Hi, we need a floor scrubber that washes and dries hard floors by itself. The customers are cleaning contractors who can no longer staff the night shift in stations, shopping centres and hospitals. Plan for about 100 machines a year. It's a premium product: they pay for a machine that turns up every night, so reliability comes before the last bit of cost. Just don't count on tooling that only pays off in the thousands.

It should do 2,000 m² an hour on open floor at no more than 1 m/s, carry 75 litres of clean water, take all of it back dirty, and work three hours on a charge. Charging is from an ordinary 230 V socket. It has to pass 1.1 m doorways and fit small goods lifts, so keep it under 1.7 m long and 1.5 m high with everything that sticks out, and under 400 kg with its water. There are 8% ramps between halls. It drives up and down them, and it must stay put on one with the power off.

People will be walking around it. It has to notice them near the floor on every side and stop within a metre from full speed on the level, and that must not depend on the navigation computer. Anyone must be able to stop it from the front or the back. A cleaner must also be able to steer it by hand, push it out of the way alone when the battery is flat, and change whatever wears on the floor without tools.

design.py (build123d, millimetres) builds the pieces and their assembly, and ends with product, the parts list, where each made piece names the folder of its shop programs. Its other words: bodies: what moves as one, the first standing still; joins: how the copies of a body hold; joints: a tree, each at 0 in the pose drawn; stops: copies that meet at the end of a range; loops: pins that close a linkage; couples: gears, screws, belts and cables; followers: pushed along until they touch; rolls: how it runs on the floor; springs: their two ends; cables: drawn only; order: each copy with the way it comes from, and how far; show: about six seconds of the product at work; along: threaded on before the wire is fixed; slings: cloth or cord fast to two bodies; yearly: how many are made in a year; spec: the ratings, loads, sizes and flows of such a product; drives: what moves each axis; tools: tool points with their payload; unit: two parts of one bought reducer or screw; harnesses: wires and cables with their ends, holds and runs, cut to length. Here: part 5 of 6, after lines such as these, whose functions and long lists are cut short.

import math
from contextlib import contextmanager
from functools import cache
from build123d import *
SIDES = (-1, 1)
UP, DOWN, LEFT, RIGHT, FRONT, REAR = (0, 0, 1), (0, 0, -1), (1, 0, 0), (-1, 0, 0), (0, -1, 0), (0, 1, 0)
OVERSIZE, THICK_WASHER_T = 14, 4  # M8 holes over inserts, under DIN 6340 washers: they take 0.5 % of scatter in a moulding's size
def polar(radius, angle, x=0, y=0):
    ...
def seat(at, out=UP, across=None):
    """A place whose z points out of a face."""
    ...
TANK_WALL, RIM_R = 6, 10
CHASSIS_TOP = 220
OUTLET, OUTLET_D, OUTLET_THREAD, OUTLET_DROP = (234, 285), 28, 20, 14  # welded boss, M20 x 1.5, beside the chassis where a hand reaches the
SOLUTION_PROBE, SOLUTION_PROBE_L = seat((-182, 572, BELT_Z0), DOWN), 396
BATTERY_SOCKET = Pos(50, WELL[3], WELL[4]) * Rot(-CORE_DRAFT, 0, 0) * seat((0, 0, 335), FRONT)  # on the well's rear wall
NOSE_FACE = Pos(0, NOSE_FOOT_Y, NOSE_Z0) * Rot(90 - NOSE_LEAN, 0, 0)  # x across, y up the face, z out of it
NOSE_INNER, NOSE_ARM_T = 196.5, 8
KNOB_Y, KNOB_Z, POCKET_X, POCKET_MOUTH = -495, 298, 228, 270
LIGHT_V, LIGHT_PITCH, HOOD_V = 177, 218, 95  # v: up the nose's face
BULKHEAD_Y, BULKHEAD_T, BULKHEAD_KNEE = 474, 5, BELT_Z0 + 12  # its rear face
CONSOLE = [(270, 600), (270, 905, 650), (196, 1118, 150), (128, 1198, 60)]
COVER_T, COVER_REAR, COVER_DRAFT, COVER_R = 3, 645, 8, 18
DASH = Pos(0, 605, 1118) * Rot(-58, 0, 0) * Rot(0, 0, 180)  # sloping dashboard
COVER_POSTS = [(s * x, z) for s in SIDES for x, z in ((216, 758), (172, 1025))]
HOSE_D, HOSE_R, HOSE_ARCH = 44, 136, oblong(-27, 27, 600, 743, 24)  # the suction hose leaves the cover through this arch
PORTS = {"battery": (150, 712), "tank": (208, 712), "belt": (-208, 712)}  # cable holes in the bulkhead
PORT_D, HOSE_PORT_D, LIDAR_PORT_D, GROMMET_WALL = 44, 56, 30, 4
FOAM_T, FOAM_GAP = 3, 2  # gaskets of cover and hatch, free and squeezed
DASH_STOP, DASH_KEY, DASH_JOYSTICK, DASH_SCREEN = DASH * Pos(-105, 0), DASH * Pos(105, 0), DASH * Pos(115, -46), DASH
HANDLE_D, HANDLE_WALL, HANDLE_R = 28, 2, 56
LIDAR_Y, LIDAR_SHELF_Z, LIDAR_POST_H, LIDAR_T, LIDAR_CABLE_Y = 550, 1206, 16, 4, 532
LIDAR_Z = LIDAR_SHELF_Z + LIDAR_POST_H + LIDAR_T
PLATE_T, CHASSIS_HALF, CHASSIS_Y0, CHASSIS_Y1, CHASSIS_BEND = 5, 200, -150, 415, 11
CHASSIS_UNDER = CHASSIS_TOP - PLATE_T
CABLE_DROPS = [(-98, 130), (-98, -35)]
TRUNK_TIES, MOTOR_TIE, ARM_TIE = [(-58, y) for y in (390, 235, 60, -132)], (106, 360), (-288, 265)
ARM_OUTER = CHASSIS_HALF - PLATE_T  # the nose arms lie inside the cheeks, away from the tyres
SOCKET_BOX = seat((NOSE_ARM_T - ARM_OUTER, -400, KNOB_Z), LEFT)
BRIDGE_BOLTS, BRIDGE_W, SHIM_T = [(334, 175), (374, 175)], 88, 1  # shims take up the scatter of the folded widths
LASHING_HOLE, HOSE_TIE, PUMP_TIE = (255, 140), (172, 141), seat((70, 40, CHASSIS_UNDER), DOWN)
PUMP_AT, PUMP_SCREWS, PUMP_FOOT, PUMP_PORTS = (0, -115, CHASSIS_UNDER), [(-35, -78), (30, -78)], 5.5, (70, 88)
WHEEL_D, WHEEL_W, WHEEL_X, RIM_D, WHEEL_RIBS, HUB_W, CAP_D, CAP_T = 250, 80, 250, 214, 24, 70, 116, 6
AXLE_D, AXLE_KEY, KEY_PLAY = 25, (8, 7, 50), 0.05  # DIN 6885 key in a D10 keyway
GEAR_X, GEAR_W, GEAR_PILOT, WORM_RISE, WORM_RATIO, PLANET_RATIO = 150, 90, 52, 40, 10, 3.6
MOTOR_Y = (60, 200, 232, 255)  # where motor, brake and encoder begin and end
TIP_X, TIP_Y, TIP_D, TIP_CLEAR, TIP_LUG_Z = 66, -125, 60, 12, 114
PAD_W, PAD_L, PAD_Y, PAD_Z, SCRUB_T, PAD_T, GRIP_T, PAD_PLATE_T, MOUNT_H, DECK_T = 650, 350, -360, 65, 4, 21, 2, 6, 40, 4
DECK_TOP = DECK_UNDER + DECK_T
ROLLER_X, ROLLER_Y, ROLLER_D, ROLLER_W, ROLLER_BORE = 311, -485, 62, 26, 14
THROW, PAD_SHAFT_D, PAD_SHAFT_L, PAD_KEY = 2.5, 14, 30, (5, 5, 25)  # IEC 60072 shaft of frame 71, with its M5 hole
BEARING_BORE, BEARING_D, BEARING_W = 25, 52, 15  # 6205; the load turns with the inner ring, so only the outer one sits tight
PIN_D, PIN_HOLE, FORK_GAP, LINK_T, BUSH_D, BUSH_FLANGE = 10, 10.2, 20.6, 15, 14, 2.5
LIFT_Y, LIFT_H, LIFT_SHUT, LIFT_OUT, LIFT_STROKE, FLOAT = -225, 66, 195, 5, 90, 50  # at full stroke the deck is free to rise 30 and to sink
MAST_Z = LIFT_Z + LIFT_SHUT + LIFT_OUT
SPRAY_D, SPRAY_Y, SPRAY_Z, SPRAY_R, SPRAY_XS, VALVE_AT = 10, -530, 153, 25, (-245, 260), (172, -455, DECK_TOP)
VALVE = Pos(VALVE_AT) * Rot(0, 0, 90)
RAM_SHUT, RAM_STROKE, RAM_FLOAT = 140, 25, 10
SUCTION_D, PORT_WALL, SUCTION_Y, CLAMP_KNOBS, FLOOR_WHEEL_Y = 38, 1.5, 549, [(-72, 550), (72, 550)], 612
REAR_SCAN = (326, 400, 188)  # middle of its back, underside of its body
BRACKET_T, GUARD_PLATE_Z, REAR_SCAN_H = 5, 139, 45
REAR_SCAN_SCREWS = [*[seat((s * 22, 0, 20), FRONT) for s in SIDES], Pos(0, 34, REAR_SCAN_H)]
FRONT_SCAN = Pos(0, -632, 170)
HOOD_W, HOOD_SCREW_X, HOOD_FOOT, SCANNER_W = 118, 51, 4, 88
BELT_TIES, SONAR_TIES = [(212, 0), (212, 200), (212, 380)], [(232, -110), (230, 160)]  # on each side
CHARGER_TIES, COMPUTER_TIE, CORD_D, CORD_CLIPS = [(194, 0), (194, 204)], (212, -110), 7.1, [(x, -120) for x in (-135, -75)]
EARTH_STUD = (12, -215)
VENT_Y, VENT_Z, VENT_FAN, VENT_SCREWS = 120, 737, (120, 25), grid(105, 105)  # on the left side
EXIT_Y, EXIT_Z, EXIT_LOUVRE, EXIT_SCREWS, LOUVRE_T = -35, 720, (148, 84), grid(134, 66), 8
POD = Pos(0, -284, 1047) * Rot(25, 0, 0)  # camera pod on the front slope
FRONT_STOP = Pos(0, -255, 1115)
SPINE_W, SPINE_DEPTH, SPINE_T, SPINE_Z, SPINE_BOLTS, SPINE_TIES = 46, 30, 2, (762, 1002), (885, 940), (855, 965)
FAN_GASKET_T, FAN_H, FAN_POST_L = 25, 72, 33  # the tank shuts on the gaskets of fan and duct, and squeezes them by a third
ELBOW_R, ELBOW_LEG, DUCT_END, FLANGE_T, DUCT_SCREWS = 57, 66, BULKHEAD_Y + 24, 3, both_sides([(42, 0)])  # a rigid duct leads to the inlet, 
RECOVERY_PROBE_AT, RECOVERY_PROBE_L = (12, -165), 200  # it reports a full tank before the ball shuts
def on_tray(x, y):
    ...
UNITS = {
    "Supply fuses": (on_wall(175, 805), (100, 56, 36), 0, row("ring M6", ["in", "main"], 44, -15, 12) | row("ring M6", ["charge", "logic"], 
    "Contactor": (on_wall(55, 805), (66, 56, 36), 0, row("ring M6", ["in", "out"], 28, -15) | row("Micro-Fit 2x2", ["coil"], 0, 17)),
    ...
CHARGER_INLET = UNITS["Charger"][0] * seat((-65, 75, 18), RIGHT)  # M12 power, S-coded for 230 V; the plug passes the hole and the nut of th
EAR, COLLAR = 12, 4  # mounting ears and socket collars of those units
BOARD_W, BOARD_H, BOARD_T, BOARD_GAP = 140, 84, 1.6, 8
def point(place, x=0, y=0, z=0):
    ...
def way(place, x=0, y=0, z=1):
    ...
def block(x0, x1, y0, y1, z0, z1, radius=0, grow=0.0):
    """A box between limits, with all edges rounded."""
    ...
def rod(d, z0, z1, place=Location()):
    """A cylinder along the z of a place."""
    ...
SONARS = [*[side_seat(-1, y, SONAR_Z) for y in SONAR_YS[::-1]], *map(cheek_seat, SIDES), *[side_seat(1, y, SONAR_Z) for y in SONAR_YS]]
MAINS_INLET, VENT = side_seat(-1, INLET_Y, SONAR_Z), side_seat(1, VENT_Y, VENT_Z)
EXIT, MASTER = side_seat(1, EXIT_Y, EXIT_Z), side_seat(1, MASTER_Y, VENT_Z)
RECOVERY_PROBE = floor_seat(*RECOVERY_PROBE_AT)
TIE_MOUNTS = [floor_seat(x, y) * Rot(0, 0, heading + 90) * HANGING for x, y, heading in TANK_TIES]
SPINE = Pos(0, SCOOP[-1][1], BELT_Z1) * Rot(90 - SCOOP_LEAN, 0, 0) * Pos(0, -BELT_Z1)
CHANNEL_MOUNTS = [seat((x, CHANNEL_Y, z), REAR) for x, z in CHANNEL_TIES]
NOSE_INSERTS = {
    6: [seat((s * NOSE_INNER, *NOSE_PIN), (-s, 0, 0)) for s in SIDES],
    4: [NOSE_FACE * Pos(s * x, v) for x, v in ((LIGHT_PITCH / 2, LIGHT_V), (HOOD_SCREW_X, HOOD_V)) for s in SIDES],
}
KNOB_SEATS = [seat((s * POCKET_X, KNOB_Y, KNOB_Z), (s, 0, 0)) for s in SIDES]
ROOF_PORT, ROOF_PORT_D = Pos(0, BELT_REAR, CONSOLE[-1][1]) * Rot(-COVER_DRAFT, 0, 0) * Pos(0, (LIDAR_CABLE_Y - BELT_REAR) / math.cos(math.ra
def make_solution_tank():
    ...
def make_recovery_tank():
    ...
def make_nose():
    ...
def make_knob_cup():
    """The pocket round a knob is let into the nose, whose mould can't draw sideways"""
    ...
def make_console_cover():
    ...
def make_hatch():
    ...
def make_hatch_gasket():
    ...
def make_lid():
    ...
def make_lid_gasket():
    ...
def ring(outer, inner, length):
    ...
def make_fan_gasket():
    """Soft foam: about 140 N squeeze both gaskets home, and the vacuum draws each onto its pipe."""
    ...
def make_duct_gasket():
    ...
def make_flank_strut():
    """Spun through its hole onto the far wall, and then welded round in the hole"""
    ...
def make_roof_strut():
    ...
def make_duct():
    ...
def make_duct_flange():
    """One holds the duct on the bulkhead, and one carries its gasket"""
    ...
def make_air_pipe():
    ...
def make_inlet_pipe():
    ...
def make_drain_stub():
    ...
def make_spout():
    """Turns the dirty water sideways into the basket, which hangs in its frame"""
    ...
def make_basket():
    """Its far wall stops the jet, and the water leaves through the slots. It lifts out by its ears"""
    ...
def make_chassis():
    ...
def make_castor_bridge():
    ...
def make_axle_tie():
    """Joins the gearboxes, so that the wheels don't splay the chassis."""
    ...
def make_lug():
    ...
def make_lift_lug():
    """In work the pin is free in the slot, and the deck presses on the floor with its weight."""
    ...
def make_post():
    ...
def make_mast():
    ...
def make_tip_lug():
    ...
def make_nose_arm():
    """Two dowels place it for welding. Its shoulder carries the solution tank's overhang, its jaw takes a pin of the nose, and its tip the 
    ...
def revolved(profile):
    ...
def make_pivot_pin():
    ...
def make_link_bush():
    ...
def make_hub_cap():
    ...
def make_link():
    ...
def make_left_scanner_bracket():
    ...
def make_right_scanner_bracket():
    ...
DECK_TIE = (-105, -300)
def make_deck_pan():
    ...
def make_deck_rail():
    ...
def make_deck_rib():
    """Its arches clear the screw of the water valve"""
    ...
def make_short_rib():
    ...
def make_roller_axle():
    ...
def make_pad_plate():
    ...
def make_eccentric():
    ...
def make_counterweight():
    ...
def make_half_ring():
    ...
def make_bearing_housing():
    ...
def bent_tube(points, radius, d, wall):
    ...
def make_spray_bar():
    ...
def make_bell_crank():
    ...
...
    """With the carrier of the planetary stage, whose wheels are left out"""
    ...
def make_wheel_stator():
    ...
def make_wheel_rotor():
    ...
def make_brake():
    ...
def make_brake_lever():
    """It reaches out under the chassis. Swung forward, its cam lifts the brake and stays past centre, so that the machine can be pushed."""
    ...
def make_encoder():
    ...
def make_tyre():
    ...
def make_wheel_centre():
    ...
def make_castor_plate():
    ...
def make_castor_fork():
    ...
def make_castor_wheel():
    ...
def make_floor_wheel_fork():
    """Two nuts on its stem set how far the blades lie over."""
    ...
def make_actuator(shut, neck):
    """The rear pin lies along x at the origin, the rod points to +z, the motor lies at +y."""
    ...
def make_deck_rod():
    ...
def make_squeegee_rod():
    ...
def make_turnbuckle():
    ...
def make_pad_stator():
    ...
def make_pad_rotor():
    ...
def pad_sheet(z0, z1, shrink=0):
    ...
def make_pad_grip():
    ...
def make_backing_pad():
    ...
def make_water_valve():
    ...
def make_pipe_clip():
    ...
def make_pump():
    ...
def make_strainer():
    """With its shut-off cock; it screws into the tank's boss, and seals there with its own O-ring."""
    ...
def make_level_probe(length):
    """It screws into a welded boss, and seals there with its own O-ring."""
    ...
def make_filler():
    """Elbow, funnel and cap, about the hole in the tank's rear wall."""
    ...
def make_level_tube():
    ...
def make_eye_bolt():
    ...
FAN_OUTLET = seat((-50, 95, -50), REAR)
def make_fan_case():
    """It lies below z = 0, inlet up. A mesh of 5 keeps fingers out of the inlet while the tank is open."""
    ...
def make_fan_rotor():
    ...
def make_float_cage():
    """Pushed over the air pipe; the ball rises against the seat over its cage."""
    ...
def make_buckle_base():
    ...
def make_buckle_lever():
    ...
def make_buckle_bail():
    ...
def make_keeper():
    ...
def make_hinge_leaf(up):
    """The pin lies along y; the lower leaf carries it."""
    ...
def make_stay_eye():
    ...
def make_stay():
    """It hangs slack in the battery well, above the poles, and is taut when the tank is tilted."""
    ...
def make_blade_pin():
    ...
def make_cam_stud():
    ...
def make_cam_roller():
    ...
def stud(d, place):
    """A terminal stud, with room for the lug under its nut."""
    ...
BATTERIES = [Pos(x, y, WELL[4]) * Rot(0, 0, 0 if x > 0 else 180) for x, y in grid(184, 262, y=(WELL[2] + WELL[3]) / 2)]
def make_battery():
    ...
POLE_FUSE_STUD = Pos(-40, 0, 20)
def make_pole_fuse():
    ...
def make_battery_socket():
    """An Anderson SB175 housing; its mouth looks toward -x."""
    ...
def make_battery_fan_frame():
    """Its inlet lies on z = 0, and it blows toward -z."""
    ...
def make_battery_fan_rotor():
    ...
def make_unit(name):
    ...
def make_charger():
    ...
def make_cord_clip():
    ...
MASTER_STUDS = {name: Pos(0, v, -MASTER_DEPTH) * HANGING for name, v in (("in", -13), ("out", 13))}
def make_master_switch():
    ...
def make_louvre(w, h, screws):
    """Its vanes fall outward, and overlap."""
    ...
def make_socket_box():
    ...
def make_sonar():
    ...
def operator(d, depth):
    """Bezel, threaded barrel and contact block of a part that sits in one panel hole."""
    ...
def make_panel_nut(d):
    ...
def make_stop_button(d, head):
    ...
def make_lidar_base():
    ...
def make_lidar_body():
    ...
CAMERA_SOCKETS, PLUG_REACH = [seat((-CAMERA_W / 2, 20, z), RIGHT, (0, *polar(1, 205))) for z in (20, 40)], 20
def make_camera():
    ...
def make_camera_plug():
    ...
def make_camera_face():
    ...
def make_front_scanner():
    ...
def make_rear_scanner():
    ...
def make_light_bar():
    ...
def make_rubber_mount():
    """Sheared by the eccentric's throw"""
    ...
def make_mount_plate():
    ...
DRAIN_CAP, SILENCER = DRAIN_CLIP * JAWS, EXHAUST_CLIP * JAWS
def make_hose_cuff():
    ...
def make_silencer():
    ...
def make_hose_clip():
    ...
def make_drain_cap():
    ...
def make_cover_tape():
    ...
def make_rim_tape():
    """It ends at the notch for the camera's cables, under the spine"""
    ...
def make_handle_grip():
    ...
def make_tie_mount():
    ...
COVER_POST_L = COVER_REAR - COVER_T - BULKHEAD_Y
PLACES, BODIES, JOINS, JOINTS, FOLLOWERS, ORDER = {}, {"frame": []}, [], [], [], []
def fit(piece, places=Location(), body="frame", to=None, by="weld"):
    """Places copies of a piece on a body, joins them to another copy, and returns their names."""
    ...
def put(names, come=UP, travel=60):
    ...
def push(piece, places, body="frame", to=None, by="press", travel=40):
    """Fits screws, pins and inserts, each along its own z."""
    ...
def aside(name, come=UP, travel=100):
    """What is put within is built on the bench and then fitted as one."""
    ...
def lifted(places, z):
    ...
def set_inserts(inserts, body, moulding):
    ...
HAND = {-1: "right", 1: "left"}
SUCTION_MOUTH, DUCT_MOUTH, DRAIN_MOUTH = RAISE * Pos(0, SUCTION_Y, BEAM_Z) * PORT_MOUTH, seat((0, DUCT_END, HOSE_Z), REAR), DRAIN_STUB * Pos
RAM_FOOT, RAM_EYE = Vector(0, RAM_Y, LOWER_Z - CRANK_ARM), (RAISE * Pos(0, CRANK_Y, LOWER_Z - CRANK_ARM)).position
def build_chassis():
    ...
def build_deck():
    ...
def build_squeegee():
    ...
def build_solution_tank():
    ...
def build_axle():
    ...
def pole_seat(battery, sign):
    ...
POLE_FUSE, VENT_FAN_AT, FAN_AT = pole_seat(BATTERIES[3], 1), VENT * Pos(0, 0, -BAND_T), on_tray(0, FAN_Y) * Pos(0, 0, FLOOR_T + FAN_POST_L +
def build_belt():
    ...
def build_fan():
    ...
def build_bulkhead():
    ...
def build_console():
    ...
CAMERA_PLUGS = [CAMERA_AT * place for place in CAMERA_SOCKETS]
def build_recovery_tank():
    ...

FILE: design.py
def build_nose():
    with aside("nose", FRONT, 320):
        put(fit("Nose"))
        set_inserts(NOSE_INSERTS, "frame", "Nose-1")
        push("Knob sleeve", lifted(KNOB_SEATS, ARM_OUTER - POCKET_X), to="Nose-1", travel=80)
        push("Cap screw M6x12", NOSE_INSERTS[6])  # their heads slide into the jaws of the nose arms
        push("Knob cup", KNOB_SEATS, travel=70)
        push("Light bar", NOSE_FACE * Pos(0, LIGHT_V))
        push("Screw M4x12", lifted(NOSE_INSERTS[4][:2], 5))
        with aside("front scanner", way(NOSE_FACE)):
            put(fit("Scanner hood", FRONT_SCAN))
            put(fit("Front scanner", FRONT_SCAN), DOWN, 100)
            push("Screw M4x12", [FRONT_SCAN * seat((s * (HOOD_W / 2 - 10), 0, 16), (s, 0, 0)) for s in SIDES])
        push("Screw M4x12", lifted(NOSE_INSERTS[4][2:], HOOD_FOOT), travel=100)
    push("Nose knob", KNOB_SEATS, travel=80)


def build_rear_scanner(s):
    place = Pos(s * REAR_SCAN[0], *REAR_SCAN[1:])
    with aside(f"{HAND[s]} scanner", (s, 0, 0), 200):
        put(fit(f"{HAND[s].title()} scanner bracket"))
        put(fit("Rear scanner", place) + fit("Rear scanner window", place * Pos(0, 43)), REAR, 120)
        push("Screw M6x12", [place * screw for screw in lifted(REAR_SCAN_SCREWS, BRACKET_T)])
    put(fit("Shim", [seat((s * (CHASSIS_HALF - PLATE_T), y, z), (-s, 0, 0), UP) for y, z in BRIDGE_BOLTS]), DOWN, 80)
    push("Screw M8x20", [seat((s * (CHASSIS_HALF + BRACKET_T), y, z), (s, 0, 0)) for y, z in BRIDGE_BOLTS])


build_chassis()
build_deck()
build_squeegee()
build_solution_tank()
build_axle()
build_belt()
build_bulkhead()
build_fan()
build_console()
build_recovery_tank()
build_nose()


# Battery rail, 24 V from four 6 V blocks, 55 A in work and 85 A with every motor at its rating: fuse 100 A on the pole, battery plug, master switch, main fuse 80 A, contactor. Behind it:
#   fuse 40 A, wheel drive with a 20 A breaker a channel, two gearmotors (15 A each, 35 A for seconds) with brakes; fuse 30 A, relay, pad motor (26 A); fuse 25 A, relay, fan (19 A);
#   fuse 7.5 A, cleaning board (both actuators, pump, valve, light, relay coils, both level probes; 5 A).
# Logic rail, 24 V, ahead of the contactor: fuse 7.5 A, key switch, converter (4 A).
# Isolated rail, 24 V 5 A from the converter: computer with the sonars, camera, vent fan, safety controller with scanners and encoders, and the switch, which feeds lidar and screen over Ethernet.
# Charging: fused 230 V inlet with its sheathed cord, locking plug, charger, fuse 20 A, battery; the belt is earthed at a stud of its own.
# Safety: the controller reads both encoders and its own tilt sensor, limits the speed to 1 m/s, or to 0.5 m/s down a ramp, and picks each scanner's field by speed and heading. A field that is entered ramps the wheels down at 1 m/s2
#   and then takes their torque off on two channels; the held joystick creeps clear at 0.3 m/s. A stop button, the key or the charger's inhibit contact also drops the contactor,
#   whose mirror contact is read back. A released brake opens its coil's circuit, and the drive then refuses to run.
HARNESSES = []
CONSOLE_OPEN, TANK_ON = "Cover post-1", "@recovery tank"


def harness(name, ends, runs, after=CONSOLE_OPEN, **rest):
    HARNESSES.append({"name": name, "after": after, "ends": ends, "runs": runs, **rest})


def socket(unit, name, out=None):
    """A plug on an electrical unit; with out, a ring on one of its studs."""
    place, (_, _, h), _, sockets = UNITS[unit]
    kind, u, v = sockets[name]
    return {"on": f"{unit}-1", "by": kind, "at": point(place, u, v, h + COLLAR), "out": out or way(place),
            "row": way(place) if out else way(place, 1, 0, 0), **({} if out else {"keyed": "labels"})}


def end(copy, at, out, by="lead", **words):
    return {"on": copy, "by": by, "at": at, "out": out, **words}


def header(ref):
    return {"board": "Cleaning board-1", "ref": ref, "keyed": "labels"}


def pole(n, sign, out):
    return end(f"Battery-{n}", point(pole_seat(BATTERIES[n - 1], sign)), out, "ring M8", row=UP)


def probe(copy, place):
    return end(copy, point(place, z=-OUTLET_DROP - 12), way(place, z=-1))


def tie(copy, at, along=REAR, **words):
    return {"tie": copy, "at": at, "along": along, **words}


def mount(place, radius):
    return tie(f"Tie mount-{PLACES['Tie mount'].index(place) + 1}", point(place, 0, 12, 6 + radius), way(place, 0, 1, 0))


def channel_ties(lane, radius):
    return {name: mount(place, radius) for name, place in zip(("top", "foot"), CHANNEL_MOUNTS[2 * lane:])}


def floor_ties(side, points, radius):
    return {f"floor {n}": mount(FLOOR_MOUNTS[side * x, y], radius) for n, (x, y) in enumerate(points, 1)}


def post_tie(n):
    x, z = COVER_POSTS[n - 1]
    return tie(f"Cover post-{n}", (x - math.copysign(6, x), 548, z - 11))


def cable(kind, a, b, nets, amps, pins=range(1, 9)):
    colours = ("brown", "blue", "white", "black", "grey", "pink", "green", "yellow")
    return {"kind": kind, "from": a, "to": b, "cores": [[net, str(pins[k]), str(k + 1), colours[k], amps if k < 2 else min(amps, 0.5)] for k, net in enumerate(nets.split())]}


def ethernet(a, b, colour="grey"):
    return {"kind": f"{colour} Cat6", "d": 5.6, "from": a, "to": b, "amps": 0.3}


def jumper(name, a, length, b, net, size, amps, after=CONSOLE_OPEN):
    harness(name, {"a": a, "b": b}, [["a", length, "b"]], after, wires=[[net, "a.1", "b.1", size, amps]])


def lead(name, a, route, b, wire, after=CONSOLE_OPEN):
    harness(name, {"a": a, "b": b}, [["a", *route, "b"]], after, cables=[wire | {"from": "a", "to": "b"}])


PAIR, SIGNAL, SCREENED, EIGHT_CORE, PROBE = "2x0.5 robot cable", "4x0.25 cable", "4x0.25 screened cable", "8x0.25 screened cable", "3x0.25 cable"
SCANNER_NETS = "+24VI 0VI OSSD_1 OSSD_2 FIELD_A1 FIELD_A2 FIELD_B1 FIELD_B2"
ENCODER_NETS, SONAR_NETS, STOP_NETS = "+5VE 0VE ENC_A ENC_B", "+24VI 0VI TRIGGER ECHO", "STOP_1A STOP_1B STOP_2A STOP_2B"
ISOLATED, HOSE = cable(PAIR, "a", "b", "+24VI 0VI", 1), {"kind": "PU hose 10x7", "d": 10}

jumper("Battery link 1", pole(2, 1, (0.8, -0.6, 0)), 112, pole(1, -1, (-0.8, 0.6, 0)), "+6V", "35 mm2 black", 85, "Battery-4")
jumper("Battery link 2", pole(1, 1, LEFT), 170, pole(3, -1, RIGHT), "+12V", "35 mm2 black", 85, "Battery-4")
jumper("Battery link 3", pole(3, 1, (-0.8, 0.6, 0)), 112, pole(4, -1, (0.8, -0.6, 0)), "+18V", "35 mm2 black", 85, "Battery-4")
jumper("Main feed", socket("Supply fuses", "main", RIGHT), 51, socket("Contactor", "in", LEFT), "MAIN", "35 mm2 red", 80)
jumper("Motor feed", socket("Contactor", "out", RIGHT), 54, socket("Motor fuses", "in", LEFT), "MOTORS", "35 mm2 red", 80)
jumper("Pad feed", socket("Motor fuses", "pad", RIGHT), 50, socket("Relay pair", "pad in", LEFT), "PAD_FEED", "6 mm2 red", 26)
jumper("Fan feed", socket("Motor fuses", "fan", RIGHT), 50, socket("Relay pair", "fan in", LEFT), "FAN_FEED", "6 mm2 red", 19)
jumper("Drive feed", socket("Motor fuses", "drive", UP), 46, socket("Wheel drive", "plus", DOWN), "DRIVE", "10 mm2 red", 30)
jumper("Drive return", socket("Minus bar", "drive", RIGHT), 100, socket("Wheel drive", "minus", LEFT), "GND", "10 mm2 black", 30)
harness("Battery",
        {"plus": end("Pole fuse-1", point(POLE_FUSE * POLE_FUSE_STUD, z=COLLAR), RIGHT, "ring M8", row=UP), "minus": pole(2, -1, RIGHT),
         "plug": end("Battery socket-1", point(BATTERY_SOCKET, -40, 0, 14.5), RIGHT, "SB175", row=way(BATTERY_SOCKET, 0, -1, 0))},
        [["plus", 300, (-60, 400, 600), (-95, 425, 630), "plug"], ["minus", 185, (-115, 440, 585), "plug"]], "Battery socket-1",
        wires=[["BAT", "plus.1", "plug.1", "35 mm2 red", 85], ["GND", "minus.1", "plug.2", "35 mm2 black", 85]])
harness("Supply",
        {"battery": end("Battery socket-1", point(BATTERY_SOCKET, 40, 0, 14.5), LEFT, row=DOWN, pitch=25), "fuse": socket("Supply fuses", "in", DOWN), "bar": socket("Minus bar", "in", DOWN),
         "charger": socket("Charger", "out"), "charge fuse": socket("Supply fuses", "charge", DOWN), "charge bar": socket("Minus bar", "charge", DOWN),
         "inhibit": socket("Charger", "inhibit"), "safety": socket("Safety controller", "charger"),
         **{name: end("Master switch-1", point(MASTER * place, z=COLLAR), REAR, "ring M8", row=RIGHT) for name, place in MASTER_STUDS.items()}},
        [{"via": ["battery", 190, (135, 435, 625), (140, 412, 675), "port"], "cover": "sleeve"}, {"via": ["battery", 230, (160, 432, 640), (180, 415, 705), "in"], "cover": "sleeve"},
         ["out", 150, (175, 415, 738), "port"],
         ["port", 104, (170, 514, 735), "fuse"], ["port", 225, (158, 545, 760), (162, 545, 825), "bar"],
         ["charger", 240, (172, -118, 765), (194, -90, 700), "floor 1", 207, "floor 2", 285, (180, 300, 690), (135, 395, 712), "port"], ["inhibit", 275, (160, -112, 775), (194, -90, 705), "floor 1"],
         ["port", 160, (192, 520, 745), "charge fuse"], ["port", 235, (175, 555, 770), (180, 545, 830), "charge bar"], ["port", 350, (165, 580, 780), (175, 575, 900), "safety"]],
        holds={"port": {"at": (PORTS["battery"][0], BULKHEAD_Y, PORTS["battery"][1]), "along": REAR}, **floor_ties(1, CHARGER_TIES, 5)},
        wires=[["BAT", "battery.1", "in.1", "35 mm2 red", 85], ["SUPPLY", "out.1", "fuse.1", "35 mm2 red", 85], ["GND", "battery.2", "bar.1", "35 mm2 black", 85],
               ["CHARGE", "charger.1", "charge fuse.1", "AWG12 red", 16], ["GND", "charger.2", "charge bar.1", "AWG12 black", 16]],
        cables=[cable("2x0.25 cable", "inhibit", "safety", "INHIBIT_A INHIBIT_B", 0.1)])
harness("Logic supply",
        {"fuse": socket("Supply fuses", "logic", (-0.7, 0, 0.7)), "bar": socket("Minus bar", "logic", DOWN), "board": header("J1"), "converter": socket("Converter", "in"),
         "key": end("Key switch-1", point(DASH_KEY, z=-36), way(DASH, z=-1), "screw", row=LEFT, pitch=6), "board fuse": socket("Motor fuses", "board", (0.6, 0, 0.8))},
        [["fuse", 205, (40, 535, 870), "fork"], ["bar", 200, (90, 530, 855), (25, 540, 890), "fork"], ["fork", 125, (-10, 545, 1020), "board"],
         ["board fuse", 145, (0, 535, 880), "fork"], ["fork", 105, (40, 550, 1000), "converter"], {"via": ["fork", 270, (-50, 590, 1030), (-100, 545, 1060), "key"], "cover": "sleeve"}],
        holds={"fork": {"at": (8, 550, 950), "along": UP}},
        wires=[["LOGIC", "fuse.1", "key.1", "0.75 mm2 red", 4], ["VBAT", "board fuse.1", "board.1", "0.75 mm2 red", 5], ["KEYED", "key.2", "converter.1", "0.75 mm2 orange", 4],
               ["GND", "bar.1", "board.2", "0.75 mm2 black", 5], ["GND", "bar.1", "converter.2", "0.75 mm2 black", 4]])
lead("Switch supply", socket("Converter", "switch"), [110, (122, 550, 1035)], socket("Network switch", "supply"), ISOLATED)
lead("Safety supply", socket("Converter", "safety"), [95, (85, 550, 985)], socket("Safety controller", "supply"), ISOLATED)
lead("Safety link", socket("Safety controller", "net"), [175, (66, 585, 1010)], socket("Network switch", "safety"), ethernet("a", "b"))
lead("Contactor coil", socket("Safety controller", "coil"), [160, (52, 565, 876)], socket("Contactor", "coil"), cable(SIGNAL, "a", "b", "COIL_A COIL_B MIRROR_A MIRROR_B", 0.3))
lead("Torque off", socket("Safety controller", "drive"), [145, (-18, 590, 940)], socket("Wheel drive", "safety"), cable(EIGHT_CORE, "a", "b", "STO_1 STO_2 0VI LEFT_A LEFT_B RIGHT_A RIGHT_B 0VE", 0.1))
lead("Joystick", socket("Safety controller", "joystick"), [290, (-5, 575, 985), (-85, 555, 1020)], end("Joystick-1", point(DASH_JOYSTICK, z=-36), way(DASH, z=-1), "screw"),
     cable("6x0.25 cable", "a", "b", "+24VI ENABLE AHEAD BACK TO_LEFT TO_RIGHT", 0.1))
lead("Solution level", header("J6"), [395, (-195, 560, 960), (-215, 570, 850)], probe("Solution probe-1", SOLUTION_PROBE), cable(PROBE, "a", "b", "+5V GND SOLUTION", 0.02))
lead("Relay coils", header("J3"), [260, (-175, 550, 965), (-195, 555, 860)], socket("Relay pair", "coils"), cable("4x0.5 cable", "a", "b", "PAD FAN +24V +24V", 0.1))
lead("Rear stop", socket("Safety controller", "rear stop"), [250, (125, 600, 1000), (135, 555, 1065)],
     end("Rear stop-1", point(DASH_STOP, z=-37.4), way(DASH, z=-1), "screw"), cable(SIGNAL, "a", "b", STOP_NETS, 0.1))
lead("Screen", socket("Network switch", "screen"), [295, (20, 575, 1035), (-45, 560, 1050), (-35, 520, 1085)], end("Screen-1", point(DASH_SCREEN, z=-20), way(DASH, z=-1)), ethernet("a", "b"))
harness("Lidar", {"a": socket("Network switch", "lidar"), "b": end("Lidar base-1", (0, LIDAR_CABLE_Y, LIDAR_Z), DOWN, "RJ45", row=LEFT)},
        [["a", 180, (25, 560, 1095), (5, 530, 1150), "roof", 16.5, "b"]], cables=[ethernet("a", "b")],
        holds={"roof": {"by": "Roof grommet-1", "at": point(ROOF_PORT * Rot(COVER_DRAFT, 0, 0), z=-COVER_T / 2), "along": UP, "after": "@lidar"}})
harness("Mains",
        {"inlet": end("Mains inlet-1", point(MAINS_INLET, z=-42), way(MAINS_INLET, z=-1)), "charger": end("Charger-1", point(CHARGER_INLET), RIGHT, "M12 power 3")},
        [["inlet", 130, (-188, -98, 712), "clip 1", 61, "clip 2", 78, "charger"]], "Charger-1",
        holds={f"clip {n}": {"by": f"Cord clip-{n}", "at": point(on_tray(*p) * CORD_EYE), "along": LEFT} for n, p in enumerate(CORD_CLIPS, 1)},
        cables=[{"kind": "3x1.5 cable 600 V", "d": CORD_D, "from": "inlet", "to": "charger",
                 "cores": [["L", "1", "1", "brown", 2.5], ["N", "2", "2", "blue", 2.5], ["PE", "3", "3", "green-yellow", 0]]}])
jumper("Earth", socket("Charger", "earth", RIGHT), 95, end("Earth stud-1", point(on_tray(*EARTH_STUD), z=COLLAR), FRONT, "ring M4", row=UP), "PE", "1.5 mm2 green-yellow", 0, "Charger-1")
lead("Sonar link", socket("Computer", "sonar"), [120, (-72, -286, 765)], socket("Sonar hub", "host"), cable(SCREENED, "a", "b", "+24VI 0VI SONAR_A SONAR_B", 0.2), "Charger-1")
harness("Suction side",
        {"a": end("Strainer-1", (OUTLET[0], OUTLET[1] - 36, CHASSIS_UNDER - 34), FRONT, "fitting"), "b": end("Pump-1", (PUMP_PORTS[0], PUMP_AT[1] + 44, CHASSIS_UNDER - 34), REAR, "fitting")},
        [["a", 108, "cheek", 330, (165, 160, 96), (90, 125, 120), "top", 106, "b"]], "@axle tie", cables=[HOSE | {"from": "a", "to": "b"}],
        holds={"cheek": tie("Chassis-1", (CHASSIS_HALF + 6, *HOSE_TIE), DOWN), "top": mount(PUMP_TIE, 5)})
lead("Pressure side", end("Pump-1", (PUMP_PORTS[1], PUMP_AT[1] - 44, CHASSIS_UNDER - 22), FRONT, "fitting"), [350, (112, -290, 215), (92, -410, 175)],
     end("Water valve-1", point(VALVE, 0, 36, 20), RIGHT, "fitting"), HOSE, "Pump-1")


def sonar_lead(n, *route, side=0):
    ends = {"a": socket("Sonar hub", str(n)), "b": end(f"Sonar-{n}", point(SONARS[n - 1], z=-24), way(SONARS[n - 1], z=-1))}
    harness(f"Sonar {n}", ends, [["a", *route, "b"]], "Charger-1", holds=floor_ties(side, SONAR_TIES, 2.5) if side else {}, cables=[cable(SIGNAL, "a", "b", SONAR_NETS, 0.1)])


sonar_lead(1, 290, (-190, -290, 750), (-226, -190, 688), "floor 1", 275, (-228, 20, 678), "floor 2", 180, (-220, 280, 715), side=-1)
sonar_lead(2, 195, (-160, -280, 770))
sonar_lead(3, 190, (-130, -370, 760))
sonar_lead(4, 330, (0, -345, 755), (130, -380, 735))
sonar_lead(5, 325, (30, -305, 755), (180, -245, 740))
sonar_lead(6, 460, (30, -325, 745), (195, -290, 685), "floor 1", 275, (228, 20, 678), "floor 2", 180, (220, 280, 715), side=1)


def axle_harness(side, motor, encoder, scanner):
    """Gearmotor and rear scanner of one side; the three routes lie in the console."""
    n, hand, (x, y), worm_z = SIDES.index(side) + 1, HAND[side], MOTOR_TIE, WHEEL_D / 2 + WORM_RISE
    harness(f"Axle {hand}",
            {"drive": socket("Wheel drive", hand), "counter": socket("Safety controller", f"{hand} encoder"), "safety": socket("Safety controller", hand),
             "motor": end(f"Wheel motor stator-{n}", (side * (GEAR_X - 49), MOTOR_Y[1] - 10, worm_z), REAR, "screw", row=UP, pitch=5),
             "encoder": end(f"Encoder-{n}", (side * (GEAR_X - 14), MOTOR_Y[3], worm_z + 10), REAR, "M8 4"),
             "scanner": end(f"Rear scanner-{n}", (side * (REAR_SCAN[0] - 43), REAR_SCAN[1] + 40, REAR_SCAN[2] + 20), (-side, 0, 0), "M12 8")},
            [["drive", *motor, "top"], ["counter", *encoder, "top"], ["safety", *scanner, "top"], {"via": ["top", 309, "foot"], "cover": "braid"},
             {"via": ["foot", 235, (side * x, 495, 240), (side * x, 420, 207), "chassis"], "cover": "braid"}, ["chassis", 180, "motor"], ["chassis", 98, "encoder"],
             ["foot", 256, (side * 116, 495, 235), (side * 170, 445, 212), "scanner"]],
            holds={**channel_ties(1 + side, 9.5), "chassis": tie("Chassis-1", (side * x, y, CHASSIS_UNDER - 9))},
            cables=[cable("4x4 cable", "drive", "motor", "M_A M_B BRAKE_A BRAKE_B", 15), cable(SCREENED, "counter", "encoder", ENCODER_NETS, 0.1),
                    cable(EIGHT_CORE, "safety", "scanner", SCANNER_NETS, 0.2)])


axle_harness(-1, [330, (-135, 575, 835), (-92, 540, 730)], [400, (0, 580, 880), (-80, 570, 760)], [435, (50, 605, 890), (-85, 560, 740)])
axle_harness(1, [425, (-90, 575, 865), (48, 565, 800), (58, 530, 720)], [395, (140, 585, 880), (62, 570, 780)], [385, (120, 600, 880), (60, 570, 760)])

# The nose comes off for service, so its two leads end in plugs, and have slack for the 190 that it takes to leave its arms
NOSE_PORTS = {"light": 10, "scanner": -10}
lead("Nose light", end("Light bar-1", point(NOSE_FACE, -80, LIGHT_V), way(NOSE_FACE, z=-1)), [400, (-75, -535, 290), (20, -500, 310), (-20, -465, 318), (-110, -495, 315)],
     end("Socket box-1", point(SOCKET_BOX, -18, NOSE_PORTS["light"], 16), FRONT, "M8 4"), cable(PAIR, "a", "b", "+24V LIGHT", 0.3), "Light bar-1")
lead("Nose scanner", end("Front scanner-1", point(FRONT_SCAN, -25, 26, 25), REAR), [450, (-22, -545, 193), (45, -495, 225), (0, -490, 270), (-120, -515, 280)],
     end("Socket box-1", point(SOCKET_BOX, -18, NOSE_PORTS["scanner"], 16), FRONT, "M12 8"), cable(EIGHT_CORE, "a", "b", SCANNER_NETS, 0.2), "@front scanner")
# The trunk is tied to the chassis before the solution tank covers it, and plugged in at the console later
LATER = {"after": CONSOLE_OPEN}

harness("Deck",
        {"board": header("J2") | LATER, "relay": socket("Relay pair", "pad", (0.7, 0, -0.7)) | LATER, "bar": socket("Minus bar", "pad", DOWN) | LATER, "safety": socket("Safety controller", "front") | LATER,
         "squeegee": end("Squeegee actuator-1", (-22, RAM_FOOT.Y + 30, RAM_FOOT.Z + 38), RIGHT, "M8 3"), "pump": end("Pump-1", (-70, PUMP_AT[1], CHASSIS_UNDER - 34), RIGHT, "spade 4.8", row=UP, pitch=10, after="Pump-1"),
         "lift": end("Deck actuator-1", (-22, LIFT_Y + 20, MAST_Z - 30), RIGHT, "M8 3"), "motor": end("Pad motor stator-1", (-72, PAD_Y, DECK_TOP + 160), DOWN, "SB50", row=REAR),
         "valve": end("Water valve-1", (VALVE_AT[0] - 15, VALVE_AT[1], DECK_TOP + 46), RIGHT, "M8 3"),
         **{name: end("Socket box-1", point(SOCKET_BOX, 18, v, 16), REAR) for name, v in NOSE_PORTS.items()}},
        [{"via": ["board", 300, (-100, 550, 960), (-65, 555, 840), "fork"], "cover": "braid"}, ["relay", 210, (-160, 535, 765), (-90, 555, 790), "fork"],
         ["bar", 245, (60, 540, 845), (-30, 555, 810), "fork"], ["safety", 310, (70, 615, 880), "fork"],
         {"via": ["fork", 135, "top", 304, "foot", 200, (-58, 500, 243), "tie 1", 158, "tie 2", 178, "tie 3", 195, "tie 4"], "cover": "braid"},
         ["tie 2", 300, (-90, 160, 240), (*CABLE_DROPS[0], 217), (-84, 92, 130), "squeegee"], ["tie 3", 225, (-88, -5, 238), (*CABLE_DROPS[1], 217), (-104, -85, 188), "pump"],
         ["tie 4", 210, (-88, -195, 315), "lift"], {"via": ["tie 4", 265, (-100, -215, 215), "deck"], "cover": "spiral"},
         {"via": ["deck", 170, (-90, -365, 205), "motor"], "cover": "sleeve"}, ["deck", 370, (-85, -430, 155), (20, -460, 170), "valve"],
         {"via": ["tie 4", 220, (-125, -215, 262), "arm"], "cover": "braid"}, ["arm", 110, "light"], ["arm", 101, "scanner"]], "Squeegee knob-1",
        holds={"fork": {"at": (-58, 550, 740), "along": UP} | LATER, **{name: hold | LATER for name, hold in channel_ties(1, 10).items()},
               **{f"tie {n}": tie("Chassis-1", (x, y, CHASSIS_TOP + 10)) for n, (x, y) in enumerate(TRUNK_TIES, 1)},
               "deck": tie("Deck pan-1", (*DECK_TIE, DECK_TOP + 5)), "arm": tie("Nose arm-1", (6 + NOSE_ARM_T - ARM_OUTER, *ARM_TIE))},
        wires=[["PAD_MOTOR", "relay.1", "motor.1", "6 mm2 flex red", 26], ["GND", "bar.1", "motor.2", "6 mm2 flex black", 26]],
        cables=[cable(PAIR, "board", "lift", "DECK_A DECK_B", 1.5, (1, 6)), cable(PAIR, "board", "squeegee", "SQUEEGEE_A SQUEEGEE_B", 1.5, (2, 7)),
                cable(PAIR, "board", "pump", "+24V PUMP", 1.2, (8, 3)), cable(PAIR, "board", "valve", "+24V VALVE", 0.4, (9, 4)),
                cable(PAIR, "board", "light", "+24V LIGHT", 0.3, (10, 5)), cable(EIGHT_CORE, "safety", "scanner", SCANNER_NETS, 0.2)])
harness("Computer",
        {**{name: socket("Computer", name) for name in ("net", "supply", "drive", "board")},
         "switch": socket("Network switch", "computer"), "converter": socket("Converter", "computer"), "drive bus": socket("Wheel drive", "bus"), "board bus": header("J4")},
        [["net", 265, (-190, -185, 760), (-212, -165, 700), "floor 1"], ["supply", 240, (-170, -195, 755), (-212, -165, 700), "floor 1"],
         ["drive", 285, (-160, -205, 760), (-212, -170, 700), "floor 1"], ["board", 325, (-150, -215, 765), (-212, -175, 700), "floor 1"],
         {"via": ["floor 1", 112, "floor 2", 203, "floor 3", 183, "floor 4", 180, (-208, 472, 708), "post", 165, "fork"], "cover": "braid"},
         ["fork", 375, (-40, 610, 1010), (45, 580, 1055), "switch"], ["fork", 350, (-20, 600, 975), (60, 560, 1005), "converter"],
         ["fork", 165, (-110, 570, 935), "drive bus"], ["fork", 240, (-150, 570, 1010), "board bus"]],
        holds={**floor_ties(-1, [COMPUTER_TIE, *BELT_TIES], 7), "post": post_tie(1), "fork": {"at": (-180, 610, 870), "along": UP}},
        cables=[ethernet("net", "switch"), cable(PAIR, "converter", "supply", "+24VI 0VI", 1.8),
                cable(SCREENED, "drive bus", "drive", "CAN_H CAN_L GND GND", 0.1), cable(SCREENED, "board bus", "board", "BUS_A BUS_B GND GND", 0.1)])
# The recovery tank is wired on the bench, and parts from the frame at two plugs beside its hinge
TANK_PLUGS = {"net": ("M12 8", (212, 105, 692)), "signals": ("Micro-Fit 2x5", (212, 105, 712))}
harness("Tank feed",
        {"relay": socket("Relay pair", "fan", UP), "bar": socket("Minus bar", "fan", UP), "safety": socket("Safety controller", "front stop"),
         "converter": socket("Converter", "camera"), "switch": socket("Network switch", "camera"), "board": header("J7"),
         "fan": end("Fan case-1", point(FAN_AT, *polar(46, 20), -88), (*polar(1, 20), 0), "Powerpole 2"),
         "vent": end("Battery fan frame-1", point(VENT_FAN_AT, 52, -42, -VENT_FAN[1]), RIGHT, "JST XH 2"),
         **{name: {"by": kind, "at": at, "out": REAR, "row": LEFT, "mates": f"Tank.{name}"} for name, (kind, at) in TANK_PLUGS.items()}},
        [["relay", 510, (-170, 560, 865), (0, 622, 870), (150, 618, 885), "fork"], ["bar", 185, (208, 560, 925), "fork"], ["safety", 200, (170, 580, 930), "fork"],
         ["converter", 250, (155, 580, 975), "fork"], ["switch", 310, (135, 590, 1030), (180, 612, 900), "fork"], ["board", 405, (20, 625, 960), (160, 630, 900), "fork"],
         {"via": ["fork", 115, "post", 180, (208, 472, 708), "floor 2", 183, "floor 1"], "cover": "braid"}, ["floor 1", 70, "net"], ["floor 1", 110, "signals"],
         {"via": ["floor 2", 360, (195, 270, 682), (150, 170, 684), "fan"], "cover": "sleeve"}, ["floor 2", 245, (228, 270, 690), (222, 195, 705), "vent"]],
        holds={"fork": {"at": (195, 610, 825), "along": UP}, "post": post_tie(3), **floor_ties(1, BELT_TIES[1:], 7)},
        wires=[["FAN_MOTOR", "relay.1", "fan.1", "AWG10 flex red", 19], ["GND", "bar.1", "fan.2", "AWG10 flex black", 19]],
        cables=[ethernet("switch", "net", "green"), cable("2x0.25 cable", "converter", "vent", "+24VI 0VI", 0.2, (3, 4)), cable(PAIR, "signals", "converter", "+24VI 0VI", 0.5),
                cable(SIGNAL, "signals", "safety", STOP_NETS, 0.1, (3, 4, 5, 6)), cable(PROBE, "signals", "board", "+5V GND RECOVERY", 0.02, (7, 8, 9))])
harness("Tank",
        {**{name: {"by": kind, "at": at, "out": FRONT, "row": LEFT, "mates": f"Tank feed.{name}", "after": TANK_ON} for name, (kind, at) in TANK_PLUGS.items()},
         **{name: end("Camera-1", point(place, PLUG_REACH, 0, 10), way(place, 1, 0, 0), "M12 8", drawn=f"Camera plug-{n}", after=TANK_ON)
            for n, (name, place) in enumerate(zip(("power", "data"), CAMERA_PLUGS), 1)},
         "stop": end("Front stop-1", point(FRONT_STOP, z=-24.2), DOWN, "screw"), "level": probe("Recovery probe-1", RECOVERY_PROBE) | {"by": "M8 3"}},
        [["net", 54, "floor 1"], ["signals", 95, "floor 1"], {"via": ["floor 1", 388, (215, -90, 690), (205, -175, 715), "tie 3", 140, "tie 2", 81, "tie 1"], "cover": "braid"},
         ["tie 3", 270, (70, -250, 785), (0, -220, 750), "level"], ["tie 1", 150, (0, -392, 785), "spine 1", 112, "spine 2"],
         ["spine 2", 140, (-18, -378, 1015), "power"], ["spine 2", 145, (-20, -384, 1022), "data"], ["spine 2", 205, point(POD, 0, -70, 3), point(POD, 0, 10, 3), "stop"]],
        mount(TIE_MOUNTS[0], 6)["tie"],
        holds={"floor 1": floor_ties(1, BELT_TIES[:1], 7)["floor 1"] | {"after": TANK_ON}, **{f"tie {n}": mount(place, 6) for n, place in enumerate(TIE_MOUNTS, 1)},
               **{f"spine {n}": tie("Spine rail-1", point(SPINE, 0, z, 12), way(SPINE, 0, 1, 0), after=TANK_ON) for n, z in enumerate(SPINE_TIES, 1)}},
        cables=[ethernet("net", "data", "green"), cable(f"green {PAIR}", "signals", "power", "+24VI 0VI", 0.5),
                cable(SIGNAL, "signals", "stop", STOP_NETS, 0.1, (3, 4, 5, 6)), cable(PROBE, "signals", "level", "+5V GND RECOVERY", 0.02, (7, 8, 9))])


def hose(first, mouth, stations, last, cuff):
    """A corrugated hose of 38 mm bore from a mouth to a cuff; drawn smooth"""
    return {"d": HOSE_D, "finish": "black rubber", "through": [[first, point(mouth), way(mouth)], *[["frame", *p] for p in stations], [last, point(cuff), way(cuff, z=-1)]]}


def laid_hose(first, mouth, corners, cuff):
    bends = [edge for edge in FilletPolyline(mouth.position, *corners, cuff.position, radius=HOSE_R).wire().order_edges() if edge.geom_type == GeomType.CIRCLE]
    stations = [seat(bend @ (k / spans), bend % (k / spans)) for bend in bends for spans in [math.ceil(3 * bend.length / HOSE_R)] for k in range(spans + 1)]
    return hose(first, mouth, [(point(place), way(place)) for place in stations], "frame", cuff)


SUCTION_BOW = [DUCT_MOUTH * Pos(0, 150, 172) * Rot(-angle, 0, 0) * Pos(0, -150) for angle in range(0, 91, 30)]
HOSES = [
    # Suction: its free bow of 765 reaches the lowered squeegee at full swing
    hose("frame", DUCT_MOUTH, [(point(place), way(place)) for place in SUCTION_BOW], "squeegee", SUCTION_MOUTH),
    # Drain: it falls all the way to the bulkhead, in a bight that the tilted tank draws out. It is uncapped in its clip, and then lowered to the drain.
    laid_hose("recovery tank", DRAIN_MOUTH, [(196, 186, 745), (-16, 295, 728), (79, 448, 719), (116, 624, 711), (116, 624, 370), (-152, 692, 370), (-152, 692, 640), (-45, 678, 860)],
              DRAIN_CAP * Pos(0, 0, 40)),
    laid_hose("frame", FAN_AT * FAN_OUTLET, [(-50, 262, 731), (-162, 392, 719), point(SILENCER, z=206)], SILENCER * Pos(0, 0, 40)),
]


def copies(piece, shape):
    return [place * shape for place in PLACES[piece]]


if __name__ == "__main__":
    assembly = Compound(children=[
        *copies("Solution tank", make_solution_tank()),  # Solution tank
        *copies("Recovery tank", make_recovery_tank()),  # Recovery tank
        *copies("Nose", make_nose()),  # Nose
        *copies("Console cover", make_console_cover()),  # Console cover
        *copies("Lid", make_lid()),  # Lid
        *copies("Lid gasket", make_lid_gasket()),  # Lid gasket
        *copies("Fan gasket", make_fan_gasket()),  # Fan gasket
        *copies("Duct gasket", make_duct_gasket()),  # Duct gasket
        *copies("Hatch gasket", make_hatch_gasket()),  # Hatch gasket
        *copies("End seal", make_end_seal()),  # End seal
        *copies("Air pipe", make_air_pipe()),  # Air pipe
        *copies("Inlet pipe", make_inlet_pipe()),  # Inlet pipe
        *copies("Drain stub", make_drain_stub()),  # Drain stub
        *copies("Flank strut", make_flank_strut()),  # Flank strut
        *copies("Roof strut", make_roof_strut()),  # Roof strut
        *copies("Spout", make_spout()),  # Spout
        *copies("Basket", make_basket()),  # Basket
        *copies("Duct", make_duct()),  # Duct
        *copies("Duct flange", make_duct_flange()),  # Duct flange
        *copies("Chassis", make_chassis()),  # Chassis
        *copies("Axle tie", make_axle_tie()),  # Axle tie
        *copies("Castor bridge", make_castor_bridge()),  # Castor bridge
        *copies("Lug", make_lug()),  # Lug
        *copies("Lift lug", make_lift_lug()),  # Lift lug
        *copies("Post", make_post()),  # Post
        *copies("Mast", make_mast()),  # Mast
        *copies("Tip lug", make_tip_lug()),  # Tip lug
        *copies("Nose arm", make_nose_arm()),  # Nose arm
        *copies("Link", make_link()),  # Link
        *copies("Left scanner bracket", make_left_scanner_bracket()),  # Left scanner bracket
        *copies("Right scanner bracket", make_right_scanner_bracket()),  # Right scanner bracket
        *copies("Deck pan", make_deck_pan()),  # Deck pan
        *copies("Deck rail", make_deck_rail()),  # Deck rail
        *copies("Deck rib", make_deck_rib()),  # Deck rib
        *copies("Short rib", make_short_rib()),  # Short rib
        *copies("Bell crank", make_bell_crank()),  # Bell crank
        *copies("Swing boss", make_swing_boss()),  # Swing boss
        *copies("Spring bar", make_spring_bar()),  # Spring bar
        *copies("Centring cam", make_centring_cam()),  # Centring cam
        *copies("Roller lug", make_roller_lug()),  # Roller lug
        *copies("Squeegee arm", make_squeegee_arm()),  # Squeegee arm
        *copies("Squeegee hanger", make_squeegee_hanger()),  # Squeegee hanger
        *copies("Swing stud", make_swing_stud()),  # Swing stud
        *copies("Handle", make_handle()),  # Handle
        *copies("Handle plug", make_handle_plug()),  # Handle plug
        *copies("Lidar bracket", make_lidar_bracket()),  # Lidar bracket
        *copies("Lidar plate", make_lidar_plate()),  # Lidar plate
        *copies("Bulkhead", make_bulkhead()),  # Bulkhead
        *copies("Bulkhead rib", make_bulkhead_rib()),  # Bulkhead rib
        *copies("Counterweight", make_counterweight()),  # Counterweight
        *copies("Half ring", make_half_ring()),  # Half ring
        *copies("Eccentric", make_eccentric()),  # Eccentric
        *copies("Pivot pin", make_pivot_pin()),  # Pivot pin
        *copies("Roller axle", make_roller_axle()),  # Roller axle
        *copies("Link bush", make_link_bush()),  # Link bush
        *copies("Swing bush", make_swing_bush()),  # Swing bush
        *copies("Hub cap", make_hub_cap()),  # Hub cap
        *copies("Bearing housing", make_bearing_housing()),  # Bearing housing
        *copies("Pad plate", make_pad_plate()),  # Pad plate
        *copies("Spray bar", make_spray_bar()),  # Spray bar
        *copies("Centring spring", make_centring_spring()),  # Centring spring
        *copies("Squeegee top", make_squeegee_top()),  # Squeegee top
        *copies("Front web", make_front_web()),  # Front web
        *copies("Rear web", make_rear_web()),  # Rear web
        *copies("Suction port", make_suction_port()),  # Suction port
        *copies("Front clamp", make_front_clamp()),  # Front clamp
        *copies("Rear clamp", make_rear_clamp()),  # Rear clamp
        *copies("Strap", make_strap()),  # Strap
        *copies("Front blade", make_front_blade()),  # Front blade
        *copies("Rear blade", make_rear_blade()),  # Rear blade
        *copies("Belt band", make_belt_band()),  # Belt band
        *copies("Belt floor", make_belt_floor()),  # Belt floor
        *copies("Belt rim", make_belt_rim()),  # Belt rim
        *copies("Belt lug", make_belt_lug()),  # Belt lug
        *copies("Fan bridge", make_fan_bridge()),  # Fan bridge
        *copies("Hatch", make_hatch()),  # Hatch
        *copies("Carrier", make_carrier()),  # Carrier
        *copies("Knob cup", make_knob_cup()),  # Knob cup
        *copies("Spine", make_spine()),  # Spine
        *copies("Spine rail", make_spine_rail()),  # Spine rail
        *copies("Camera pod", make_camera_pod()),  # Camera pod
        *copies("Scanner hood", make_scanner_hood()),  # Scanner hood
        *copies("Cleaning board", make_cleaning_board()),  # Cleaning board
        *copies("Gear case", make_gear_case()),  # Gear case
        *copies("Output shaft", make_output_shaft()),  # Output shaft
        *copies("Output bearing", ring(47, AXLE_D + 0.05, 11.9)),  # Output bearing
        *copies("Shaft seal", ring(40, AXLE_D + 0.05, 7)),  # Shaft seal
        *copies("Worm", make_worm()),  # Worm
        *copies("Worm bearing", ring(26, 10.05, 8)),  # Worm bearing
        *copies("Wheel motor stator", make_wheel_stator()),  # Wheel motor stator
        *copies("Wheel motor rotor", make_wheel_rotor()),  # Wheel motor rotor
        *copies("Brake", make_brake()),  # Brake
        *copies("Brake lever", make_brake_lever()),  # Brake lever
        *copies("Encoder", make_encoder()),  # Encoder
        *copies("Axle key", make_key(AXLE_KEY)),  # Axle key
        *copies("Tyre", make_tyre()),  # Tyre
        *copies("Wheel centre", make_wheel_centre()),  # Wheel centre
        *copies("Castor plate", make_castor_plate()),  # Castor plate
        *copies("Castor fork", make_castor_fork()),  # Castor fork
        *copies("Castor wheel", make_castor_wheel()),  # Castor wheel
        *copies("Floor wheel fork", make_floor_wheel_fork()),  # Floor wheel fork
        *copies("Floor wheel", solid([puck(40, -9.8, 9.8, 4)], [rod(6.1, -10, 10)])),  # Floor wheel
        *copies("Tip roller", solid([puck(TIP_D, -10, 10, 3)], [rod(PIN_HOLE, -10, 10)])),  # Tip roller
        *copies("Cam stud", make_cam_stud()),  # Cam stud
        *copies("Cam roller", make_cam_roller()),  # Cam roller
        *copies("Roller tread", solid([puck(ROLLER_D, 0, ROLLER_W, 6)], [rod(44, 0, ROLLER_W)])),  # Roller tread
        *copies("Roller centre", ring(44, ROLLER_BORE, ROLLER_W + 2.6)),  # Roller centre
        *copies("Deck actuator", make_actuator(LIFT_SHUT, 26)),  # Deck actuator
        *copies("Deck actuator rod", make_deck_rod()),  # Deck actuator rod
        *copies("Squeegee actuator", make_actuator(RAM_SHUT, 36)),  # Squeegee actuator
        *copies("Squeegee actuator rod", make_squeegee_rod()),  # Squeegee actuator rod
        *copies("Turnbuckle", make_turnbuckle()),  # Turnbuckle
        *copies("Pad motor stator", make_pad_stator()),  # Pad motor stator
        *copies("Pad motor rotor", make_pad_rotor()),  # Pad motor rotor
        *copies("Pad key", make_key(PAD_KEY)),  # Pad key
        *copies("Large washer", ring(18, 6.4, 1.6)),  # Large washer
        *copies("Large washer M8", ring(23, 8.4, THICK_WASHER_T)),  # Large washer M8
        *copies("End washer", make_end_washer()),  # End washer
        *copies("Rubber mount", make_rubber_mount()),  # Rubber mount
        *copies("Mount plate", make_mount_plate()),  # Mount plate
        *copies("Hose clip", make_hose_clip()),  # Hose clip
        *copies("Drain cap", make_drain_cap()),  # Drain cap
        *copies("Silencer", make_silencer()),  # Silencer
        *copies("Hose cuff", make_hose_cuff()),  # Hose cuff
        *copies("Duct elbow", bent_tube([(0, 0, ELBOW_LEG), (0, 0, 0), (0, ELBOW_LEG, 0)], ELBOW_R, SUCTION_D, PORT_WALL)),  # Duct elbow
        *copies("Pad grip", make_pad_grip()),  # Pad grip
        *copies("Backing pad", make_backing_pad()),  # Backing pad
        *copies("Scrub pad", solid([pad_sheet(0, SCRUB_T)])),  # Scrub pad
        *copies("Water valve", make_water_valve()),  # Water valve
        *copies("Pipe clip", make_pipe_clip()),  # Pipe clip
        *copies("Pipe cap", solid([rod(14, -3, 12)], [rod(SPRAY_D - 0.4, 0, 12)])),  # Pipe cap
        *copies("Pump", make_pump()),  # Pump
        *copies("Strainer", make_strainer()),  # Strainer
        *copies("Tank boss", solid([rod(OUTLET_D + 6, -OUTLET_DROP, 0), rod(OUTLET_D, 0, TANK_WALL)], [rod(OUTLET_THREAD, -OUTLET_DROP, TANK_WALL)])),  # Tank boss
        *copies("Solution probe", make_level_probe(SOLUTION_PROBE_L)),  # Solution probe
        *copies("Recovery probe", make_level_probe(RECOVERY_PROBE_L)),  # Recovery probe
        *copies("Filler", make_filler()),  # Filler
        *copies("Skirt plug", solid([rod(14, -8, 1), puck(22, 0, 2, 0.8)], [hexagon(6, -3, 2)])),  # Skirt plug
        *copies("Level tube", make_level_tube()),  # Level tube
        *copies("Eye bolt", make_eye_bolt()),  # Eye bolt
        *copies("Nose knob", make_star_knob(45, 37)),  # Nose knob
        *copies("Squeegee knob", make_star_knob(25, 25)),  # Squeegee knob
        *copies("Blade pin", make_blade_pin()),  # Blade pin
        *copies("Thumb screw", solid([rod(4, -10, 0), puck(16, 0, 3.5, 0.5)])),  # Thumb screw
        *copies("Weld nut", solid([hexagon(14, -6.5, 0)], [rod(8, -6.5, 0)])),  # Weld nut
        *copies("Knob sleeve", ring(12, 8.4, POCKET_X - ARM_OUTER)),  # Knob sleeve
        *copies("Fan case", make_fan_case()),  # Fan case
        *copies("Fan rotor", make_fan_rotor()),  # Fan rotor
        *copies("Fan post", solid([hexagon(10, 0, FAN_POST_L)], [rod(6, z, z + 12) for z in (0, FAN_POST_L - 12)])),  # Fan post
        *copies("Battery fan frame", make_battery_fan_frame()),  # Battery fan frame
        *copies("Battery fan rotor", make_battery_fan_rotor()),  # Battery fan rotor
        *copies("Inlet louvre", make_louvre(VENT_FAN[0], VENT_FAN[0], VENT_SCREWS)),  # Inlet louvre
        *copies("Exit louvre", make_louvre(*EXIT_LOUVRE, EXIT_SCREWS)),  # Exit louvre
        *copies("Float cage", make_float_cage()),  # Float cage
        *copies("Float ball", Sphere(25)),  # Float ball
        *copies("Buckle base", make_buckle_base()),  # Buckle base
        *copies("Buckle lever", make_buckle_lever()),  # Buckle lever
        *copies("Buckle bail", make_buckle_bail()),  # Buckle bail
        *copies("Keeper", make_keeper()),  # Keeper
        *copies("Hinge foot", make_hinge_leaf(-1)),  # Hinge foot
        *copies("Hinge leaf", make_hinge_leaf(1)),  # Hinge leaf
        *copies("Panel nut", make_panel_nut(22)),  # Panel nut
        *copies("Stop nut", make_panel_nut(16)),  # Stop nut
        *copies("Stay eye", make_stay_eye()),  # Stay eye
        *copies("Stay", make_stay()),  # Stay
        *copies("Battery", make_battery()),  # Battery
        *copies("Pole fuse", make_pole_fuse()),  # Pole fuse
        *copies("Pole nut", solid([hexagon(17, 0, 14)], [rod(8, 0, 11)])),  # Pole nut
        *copies("Battery socket", make_battery_socket()),  # Battery socket
        *copies("Master switch", make_master_switch()),  # Master switch
        *copies("Grommet", make_grommet(PORT_D, BULKHEAD_T)),  # Grommet
        *copies("Hose grommet", make_grommet(HOSE_PORT_D, BULKHEAD_T)),  # Hose grommet
        *copies("Lidar grommet", make_grommet(LIDAR_PORT_D, LIDAR_T)),  # Lidar grommet
        *copies("Roof grommet", make_grommet(ROOF_PORT_D, COVER_T, 5.6)),  # Roof grommet
        *copies("Cover tape", make_cover_tape()),  # Cover tape
        *copies("Rim tape", make_rim_tape()),  # Rim tape
        *copies("Bulkhead tape", solid([block(-CONSOLE[0][0], CONSOLE[0][0], -FOAM_T, 0, -7, 0)])),  # Bulkhead tape
        *copies("Handle sleeve", ring(HANDLE_D + 3, HANDLE_D + 0.1, 40)),  # Handle sleeve
        *copies("Handle grip", make_handle_grip()),  # Handle grip
        *copies("Earth stud", solid([*stud(4, Location()), rod(4, -6, 0)])),  # Earth stud
        *copies("Tie mount", make_tie_mount()),  # Tie mount
        *copies("Cord clip", make_cord_clip()),  # Cord clip
        *copies("Supply fuses", make_unit("Supply fuses")),  # Supply fuses
        *copies("Contactor", make_unit("Contactor")),  # Contactor
        *copies("Motor fuses", make_unit("Motor fuses")),  # Motor fuses
        *copies("Relay pair", make_unit("Relay pair")),  # Relay pair
        *copies("Minus bar", make_unit("Minus bar")),  # Minus bar
        *copies("Wheel drive", make_unit("Wheel drive")),  # Wheel drive
        *copies("Safety controller", make_unit("Safety controller")),  # Safety controller
        *copies("Converter", make_unit("Converter")),  # Converter
        *copies("Network switch", make_unit("Network switch")),  # Network switch
        *copies("Computer", make_unit("Computer")),  # Computer
        *copies("Sonar hub", make_unit("Sonar hub")),  # Sonar hub
        *copies("Charger", make_charger()),  # Charger
        *copies("Socket box", make_socket_box()),  # Socket box
        *copies("Sonar", make_sonar()),  # Sonar
        *copies("Mains inlet", solid([*operator(22, 26), puck(32, 0, 5, 1.5), rod(12, -42, 0)])),  # Mains inlet
        *copies("Front stop", make_stop_button(16, 25)),  # Front stop
        *copies("Stop collar", solid([ring(26, 16.2, 10)], [rod(23.4, 3, 10)])),  # Stop collar
        *copies("Rear stop", make_stop_button(22, 40)),  # Rear stop
        *copies("Key switch", solid([*operator(22, 36), rod(20, 3, 12), block(-1, 1, -11, 11, 11, 36)])),  # Key switch
        *copies("Joystick", solid([*operator(22, 36), rod(18, 3, 12), rod(8, 11, 36), puck(20, 30, 52, 8)])),  # Joystick
        *copies("Screen", solid([*operator(22, 20), block(-62, 62, -40, 40, 0, 16, 4)])),  # Screen
        *copies("Lidar base", make_lidar_base()),  # Lidar base
        *copies("Lidar body", make_lidar_body()),  # Lidar body
        *copies("Lidar window", revolved([(0, 52), (32, 52), (30, 103), (0, 103)])),  # Lidar window
        *copies("Lidar cap", revolved([(0, 103), (37, 103), (36, 106), (24, 108), (0, 108)])),  # Lidar cap
        *copies("Lidar post", ring(15, 4.3, LIDAR_POST_H)),  # Lidar post
        *copies("Camera", make_camera()),  # Camera
        *copies("Camera plug", make_camera_plug()),  # Camera plug
        *copies("Camera face", make_camera_face()),  # Camera face
        *copies("Front scanner", make_front_scanner()),  # Front scanner
        *copies("Rear scanner", make_rear_scanner()),  # Rear scanner
        *copies("Rear scanner window", revolved([(0, -38), (29, -38), (38, 0), (0, 0)])),  # Rear scanner window
        *copies("Light bar", make_light_bar()),  # Light bar
        *copies("Board spacer", ring(8, 4.3, BOARD_GAP)),  # Board spacer
        *copies("Cover post", solid([hexagon(10, 0, COVER_POST_L), rod(5, -BULKHEAD_T - 1, 0)], [rod(5, COVER_POST_L - 14, COVER_POST_L)])),  # Cover post
        *copies("Insert M4", make_insert(4)),  # Insert M4
        *copies("Insert M6", make_insert(6)),  # Insert M6
        *copies("Insert M8", make_insert(8)),  # Insert M8
        *copies("Shim", make_shim()),  # Shim
        *copies("Clinch nut M3", make_clinch_nut(3)),  # Clinch nut M3
        *copies("Clinch nut M4", make_clinch_nut(4)),  # Clinch nut M4
        *copies("Clinch nut M6", make_clinch_nut(6)),  # Clinch nut M6
        *copies("Lock nut M4", make_nut(4, 7, 5)),  # Lock nut M4

        *copies("Thin nut M8", make_nut(8, 13, 4)),  # Thin nut M8
        *copies("Dowel", solid([rod(6, 0, 12)])),  # Dowel
        *copies("Tapping screw", solid([rod(4.2, -13, 0), puck(8, 0, 3.4, 1)])),  # Tapping screw
        *copies("Pin clip", make_clip(8, 16, 1)),  # Pin clip
        *copies("Stud clip", make_clip(12, 23, 1.3)),  # Stud clip
        *copies("Bearing inner ring", ring(33.6, BEARING_BORE, BEARING_W)),  # Bearing inner ring
        *copies("Bearing outer ring", solid([ring(BEARING_D, 33.8, BEARING_W)], [rod(44, z, z + 0.3) for z in (0, BEARING_W - 0.3)])),  # Bearing outer ring
        *copies("Bolt M8x16", make_screw("ISO4017 M8x16")),  # Bolt M8x16
        *copies("Bolt M8x20", make_screw("ISO4017 M8x20")),  # Bolt M8x20
        *copies("Bolt M8x25", make_screw("ISO4017 M8x25")),  # Bolt M8x25
        *copies("Cap screw M6x12", make_screw("ISO4762 M6x12")),  # Cap screw M6x12
        *copies("Flat screw M5x25", make_screw("ISO10642 M5x25")),  # Flat screw M5x25
        *copies("Flat screw M6x16", make_screw("ISO10642 M6x16")),  # Flat screw M6x16
        *copies("Flat screw M6x20", make_screw("ISO10642 M6x20")),  # Flat screw M6x20
        *copies("Screw M3x8", make_screw("ISO7380 M3x8")),  # Screw M3x8
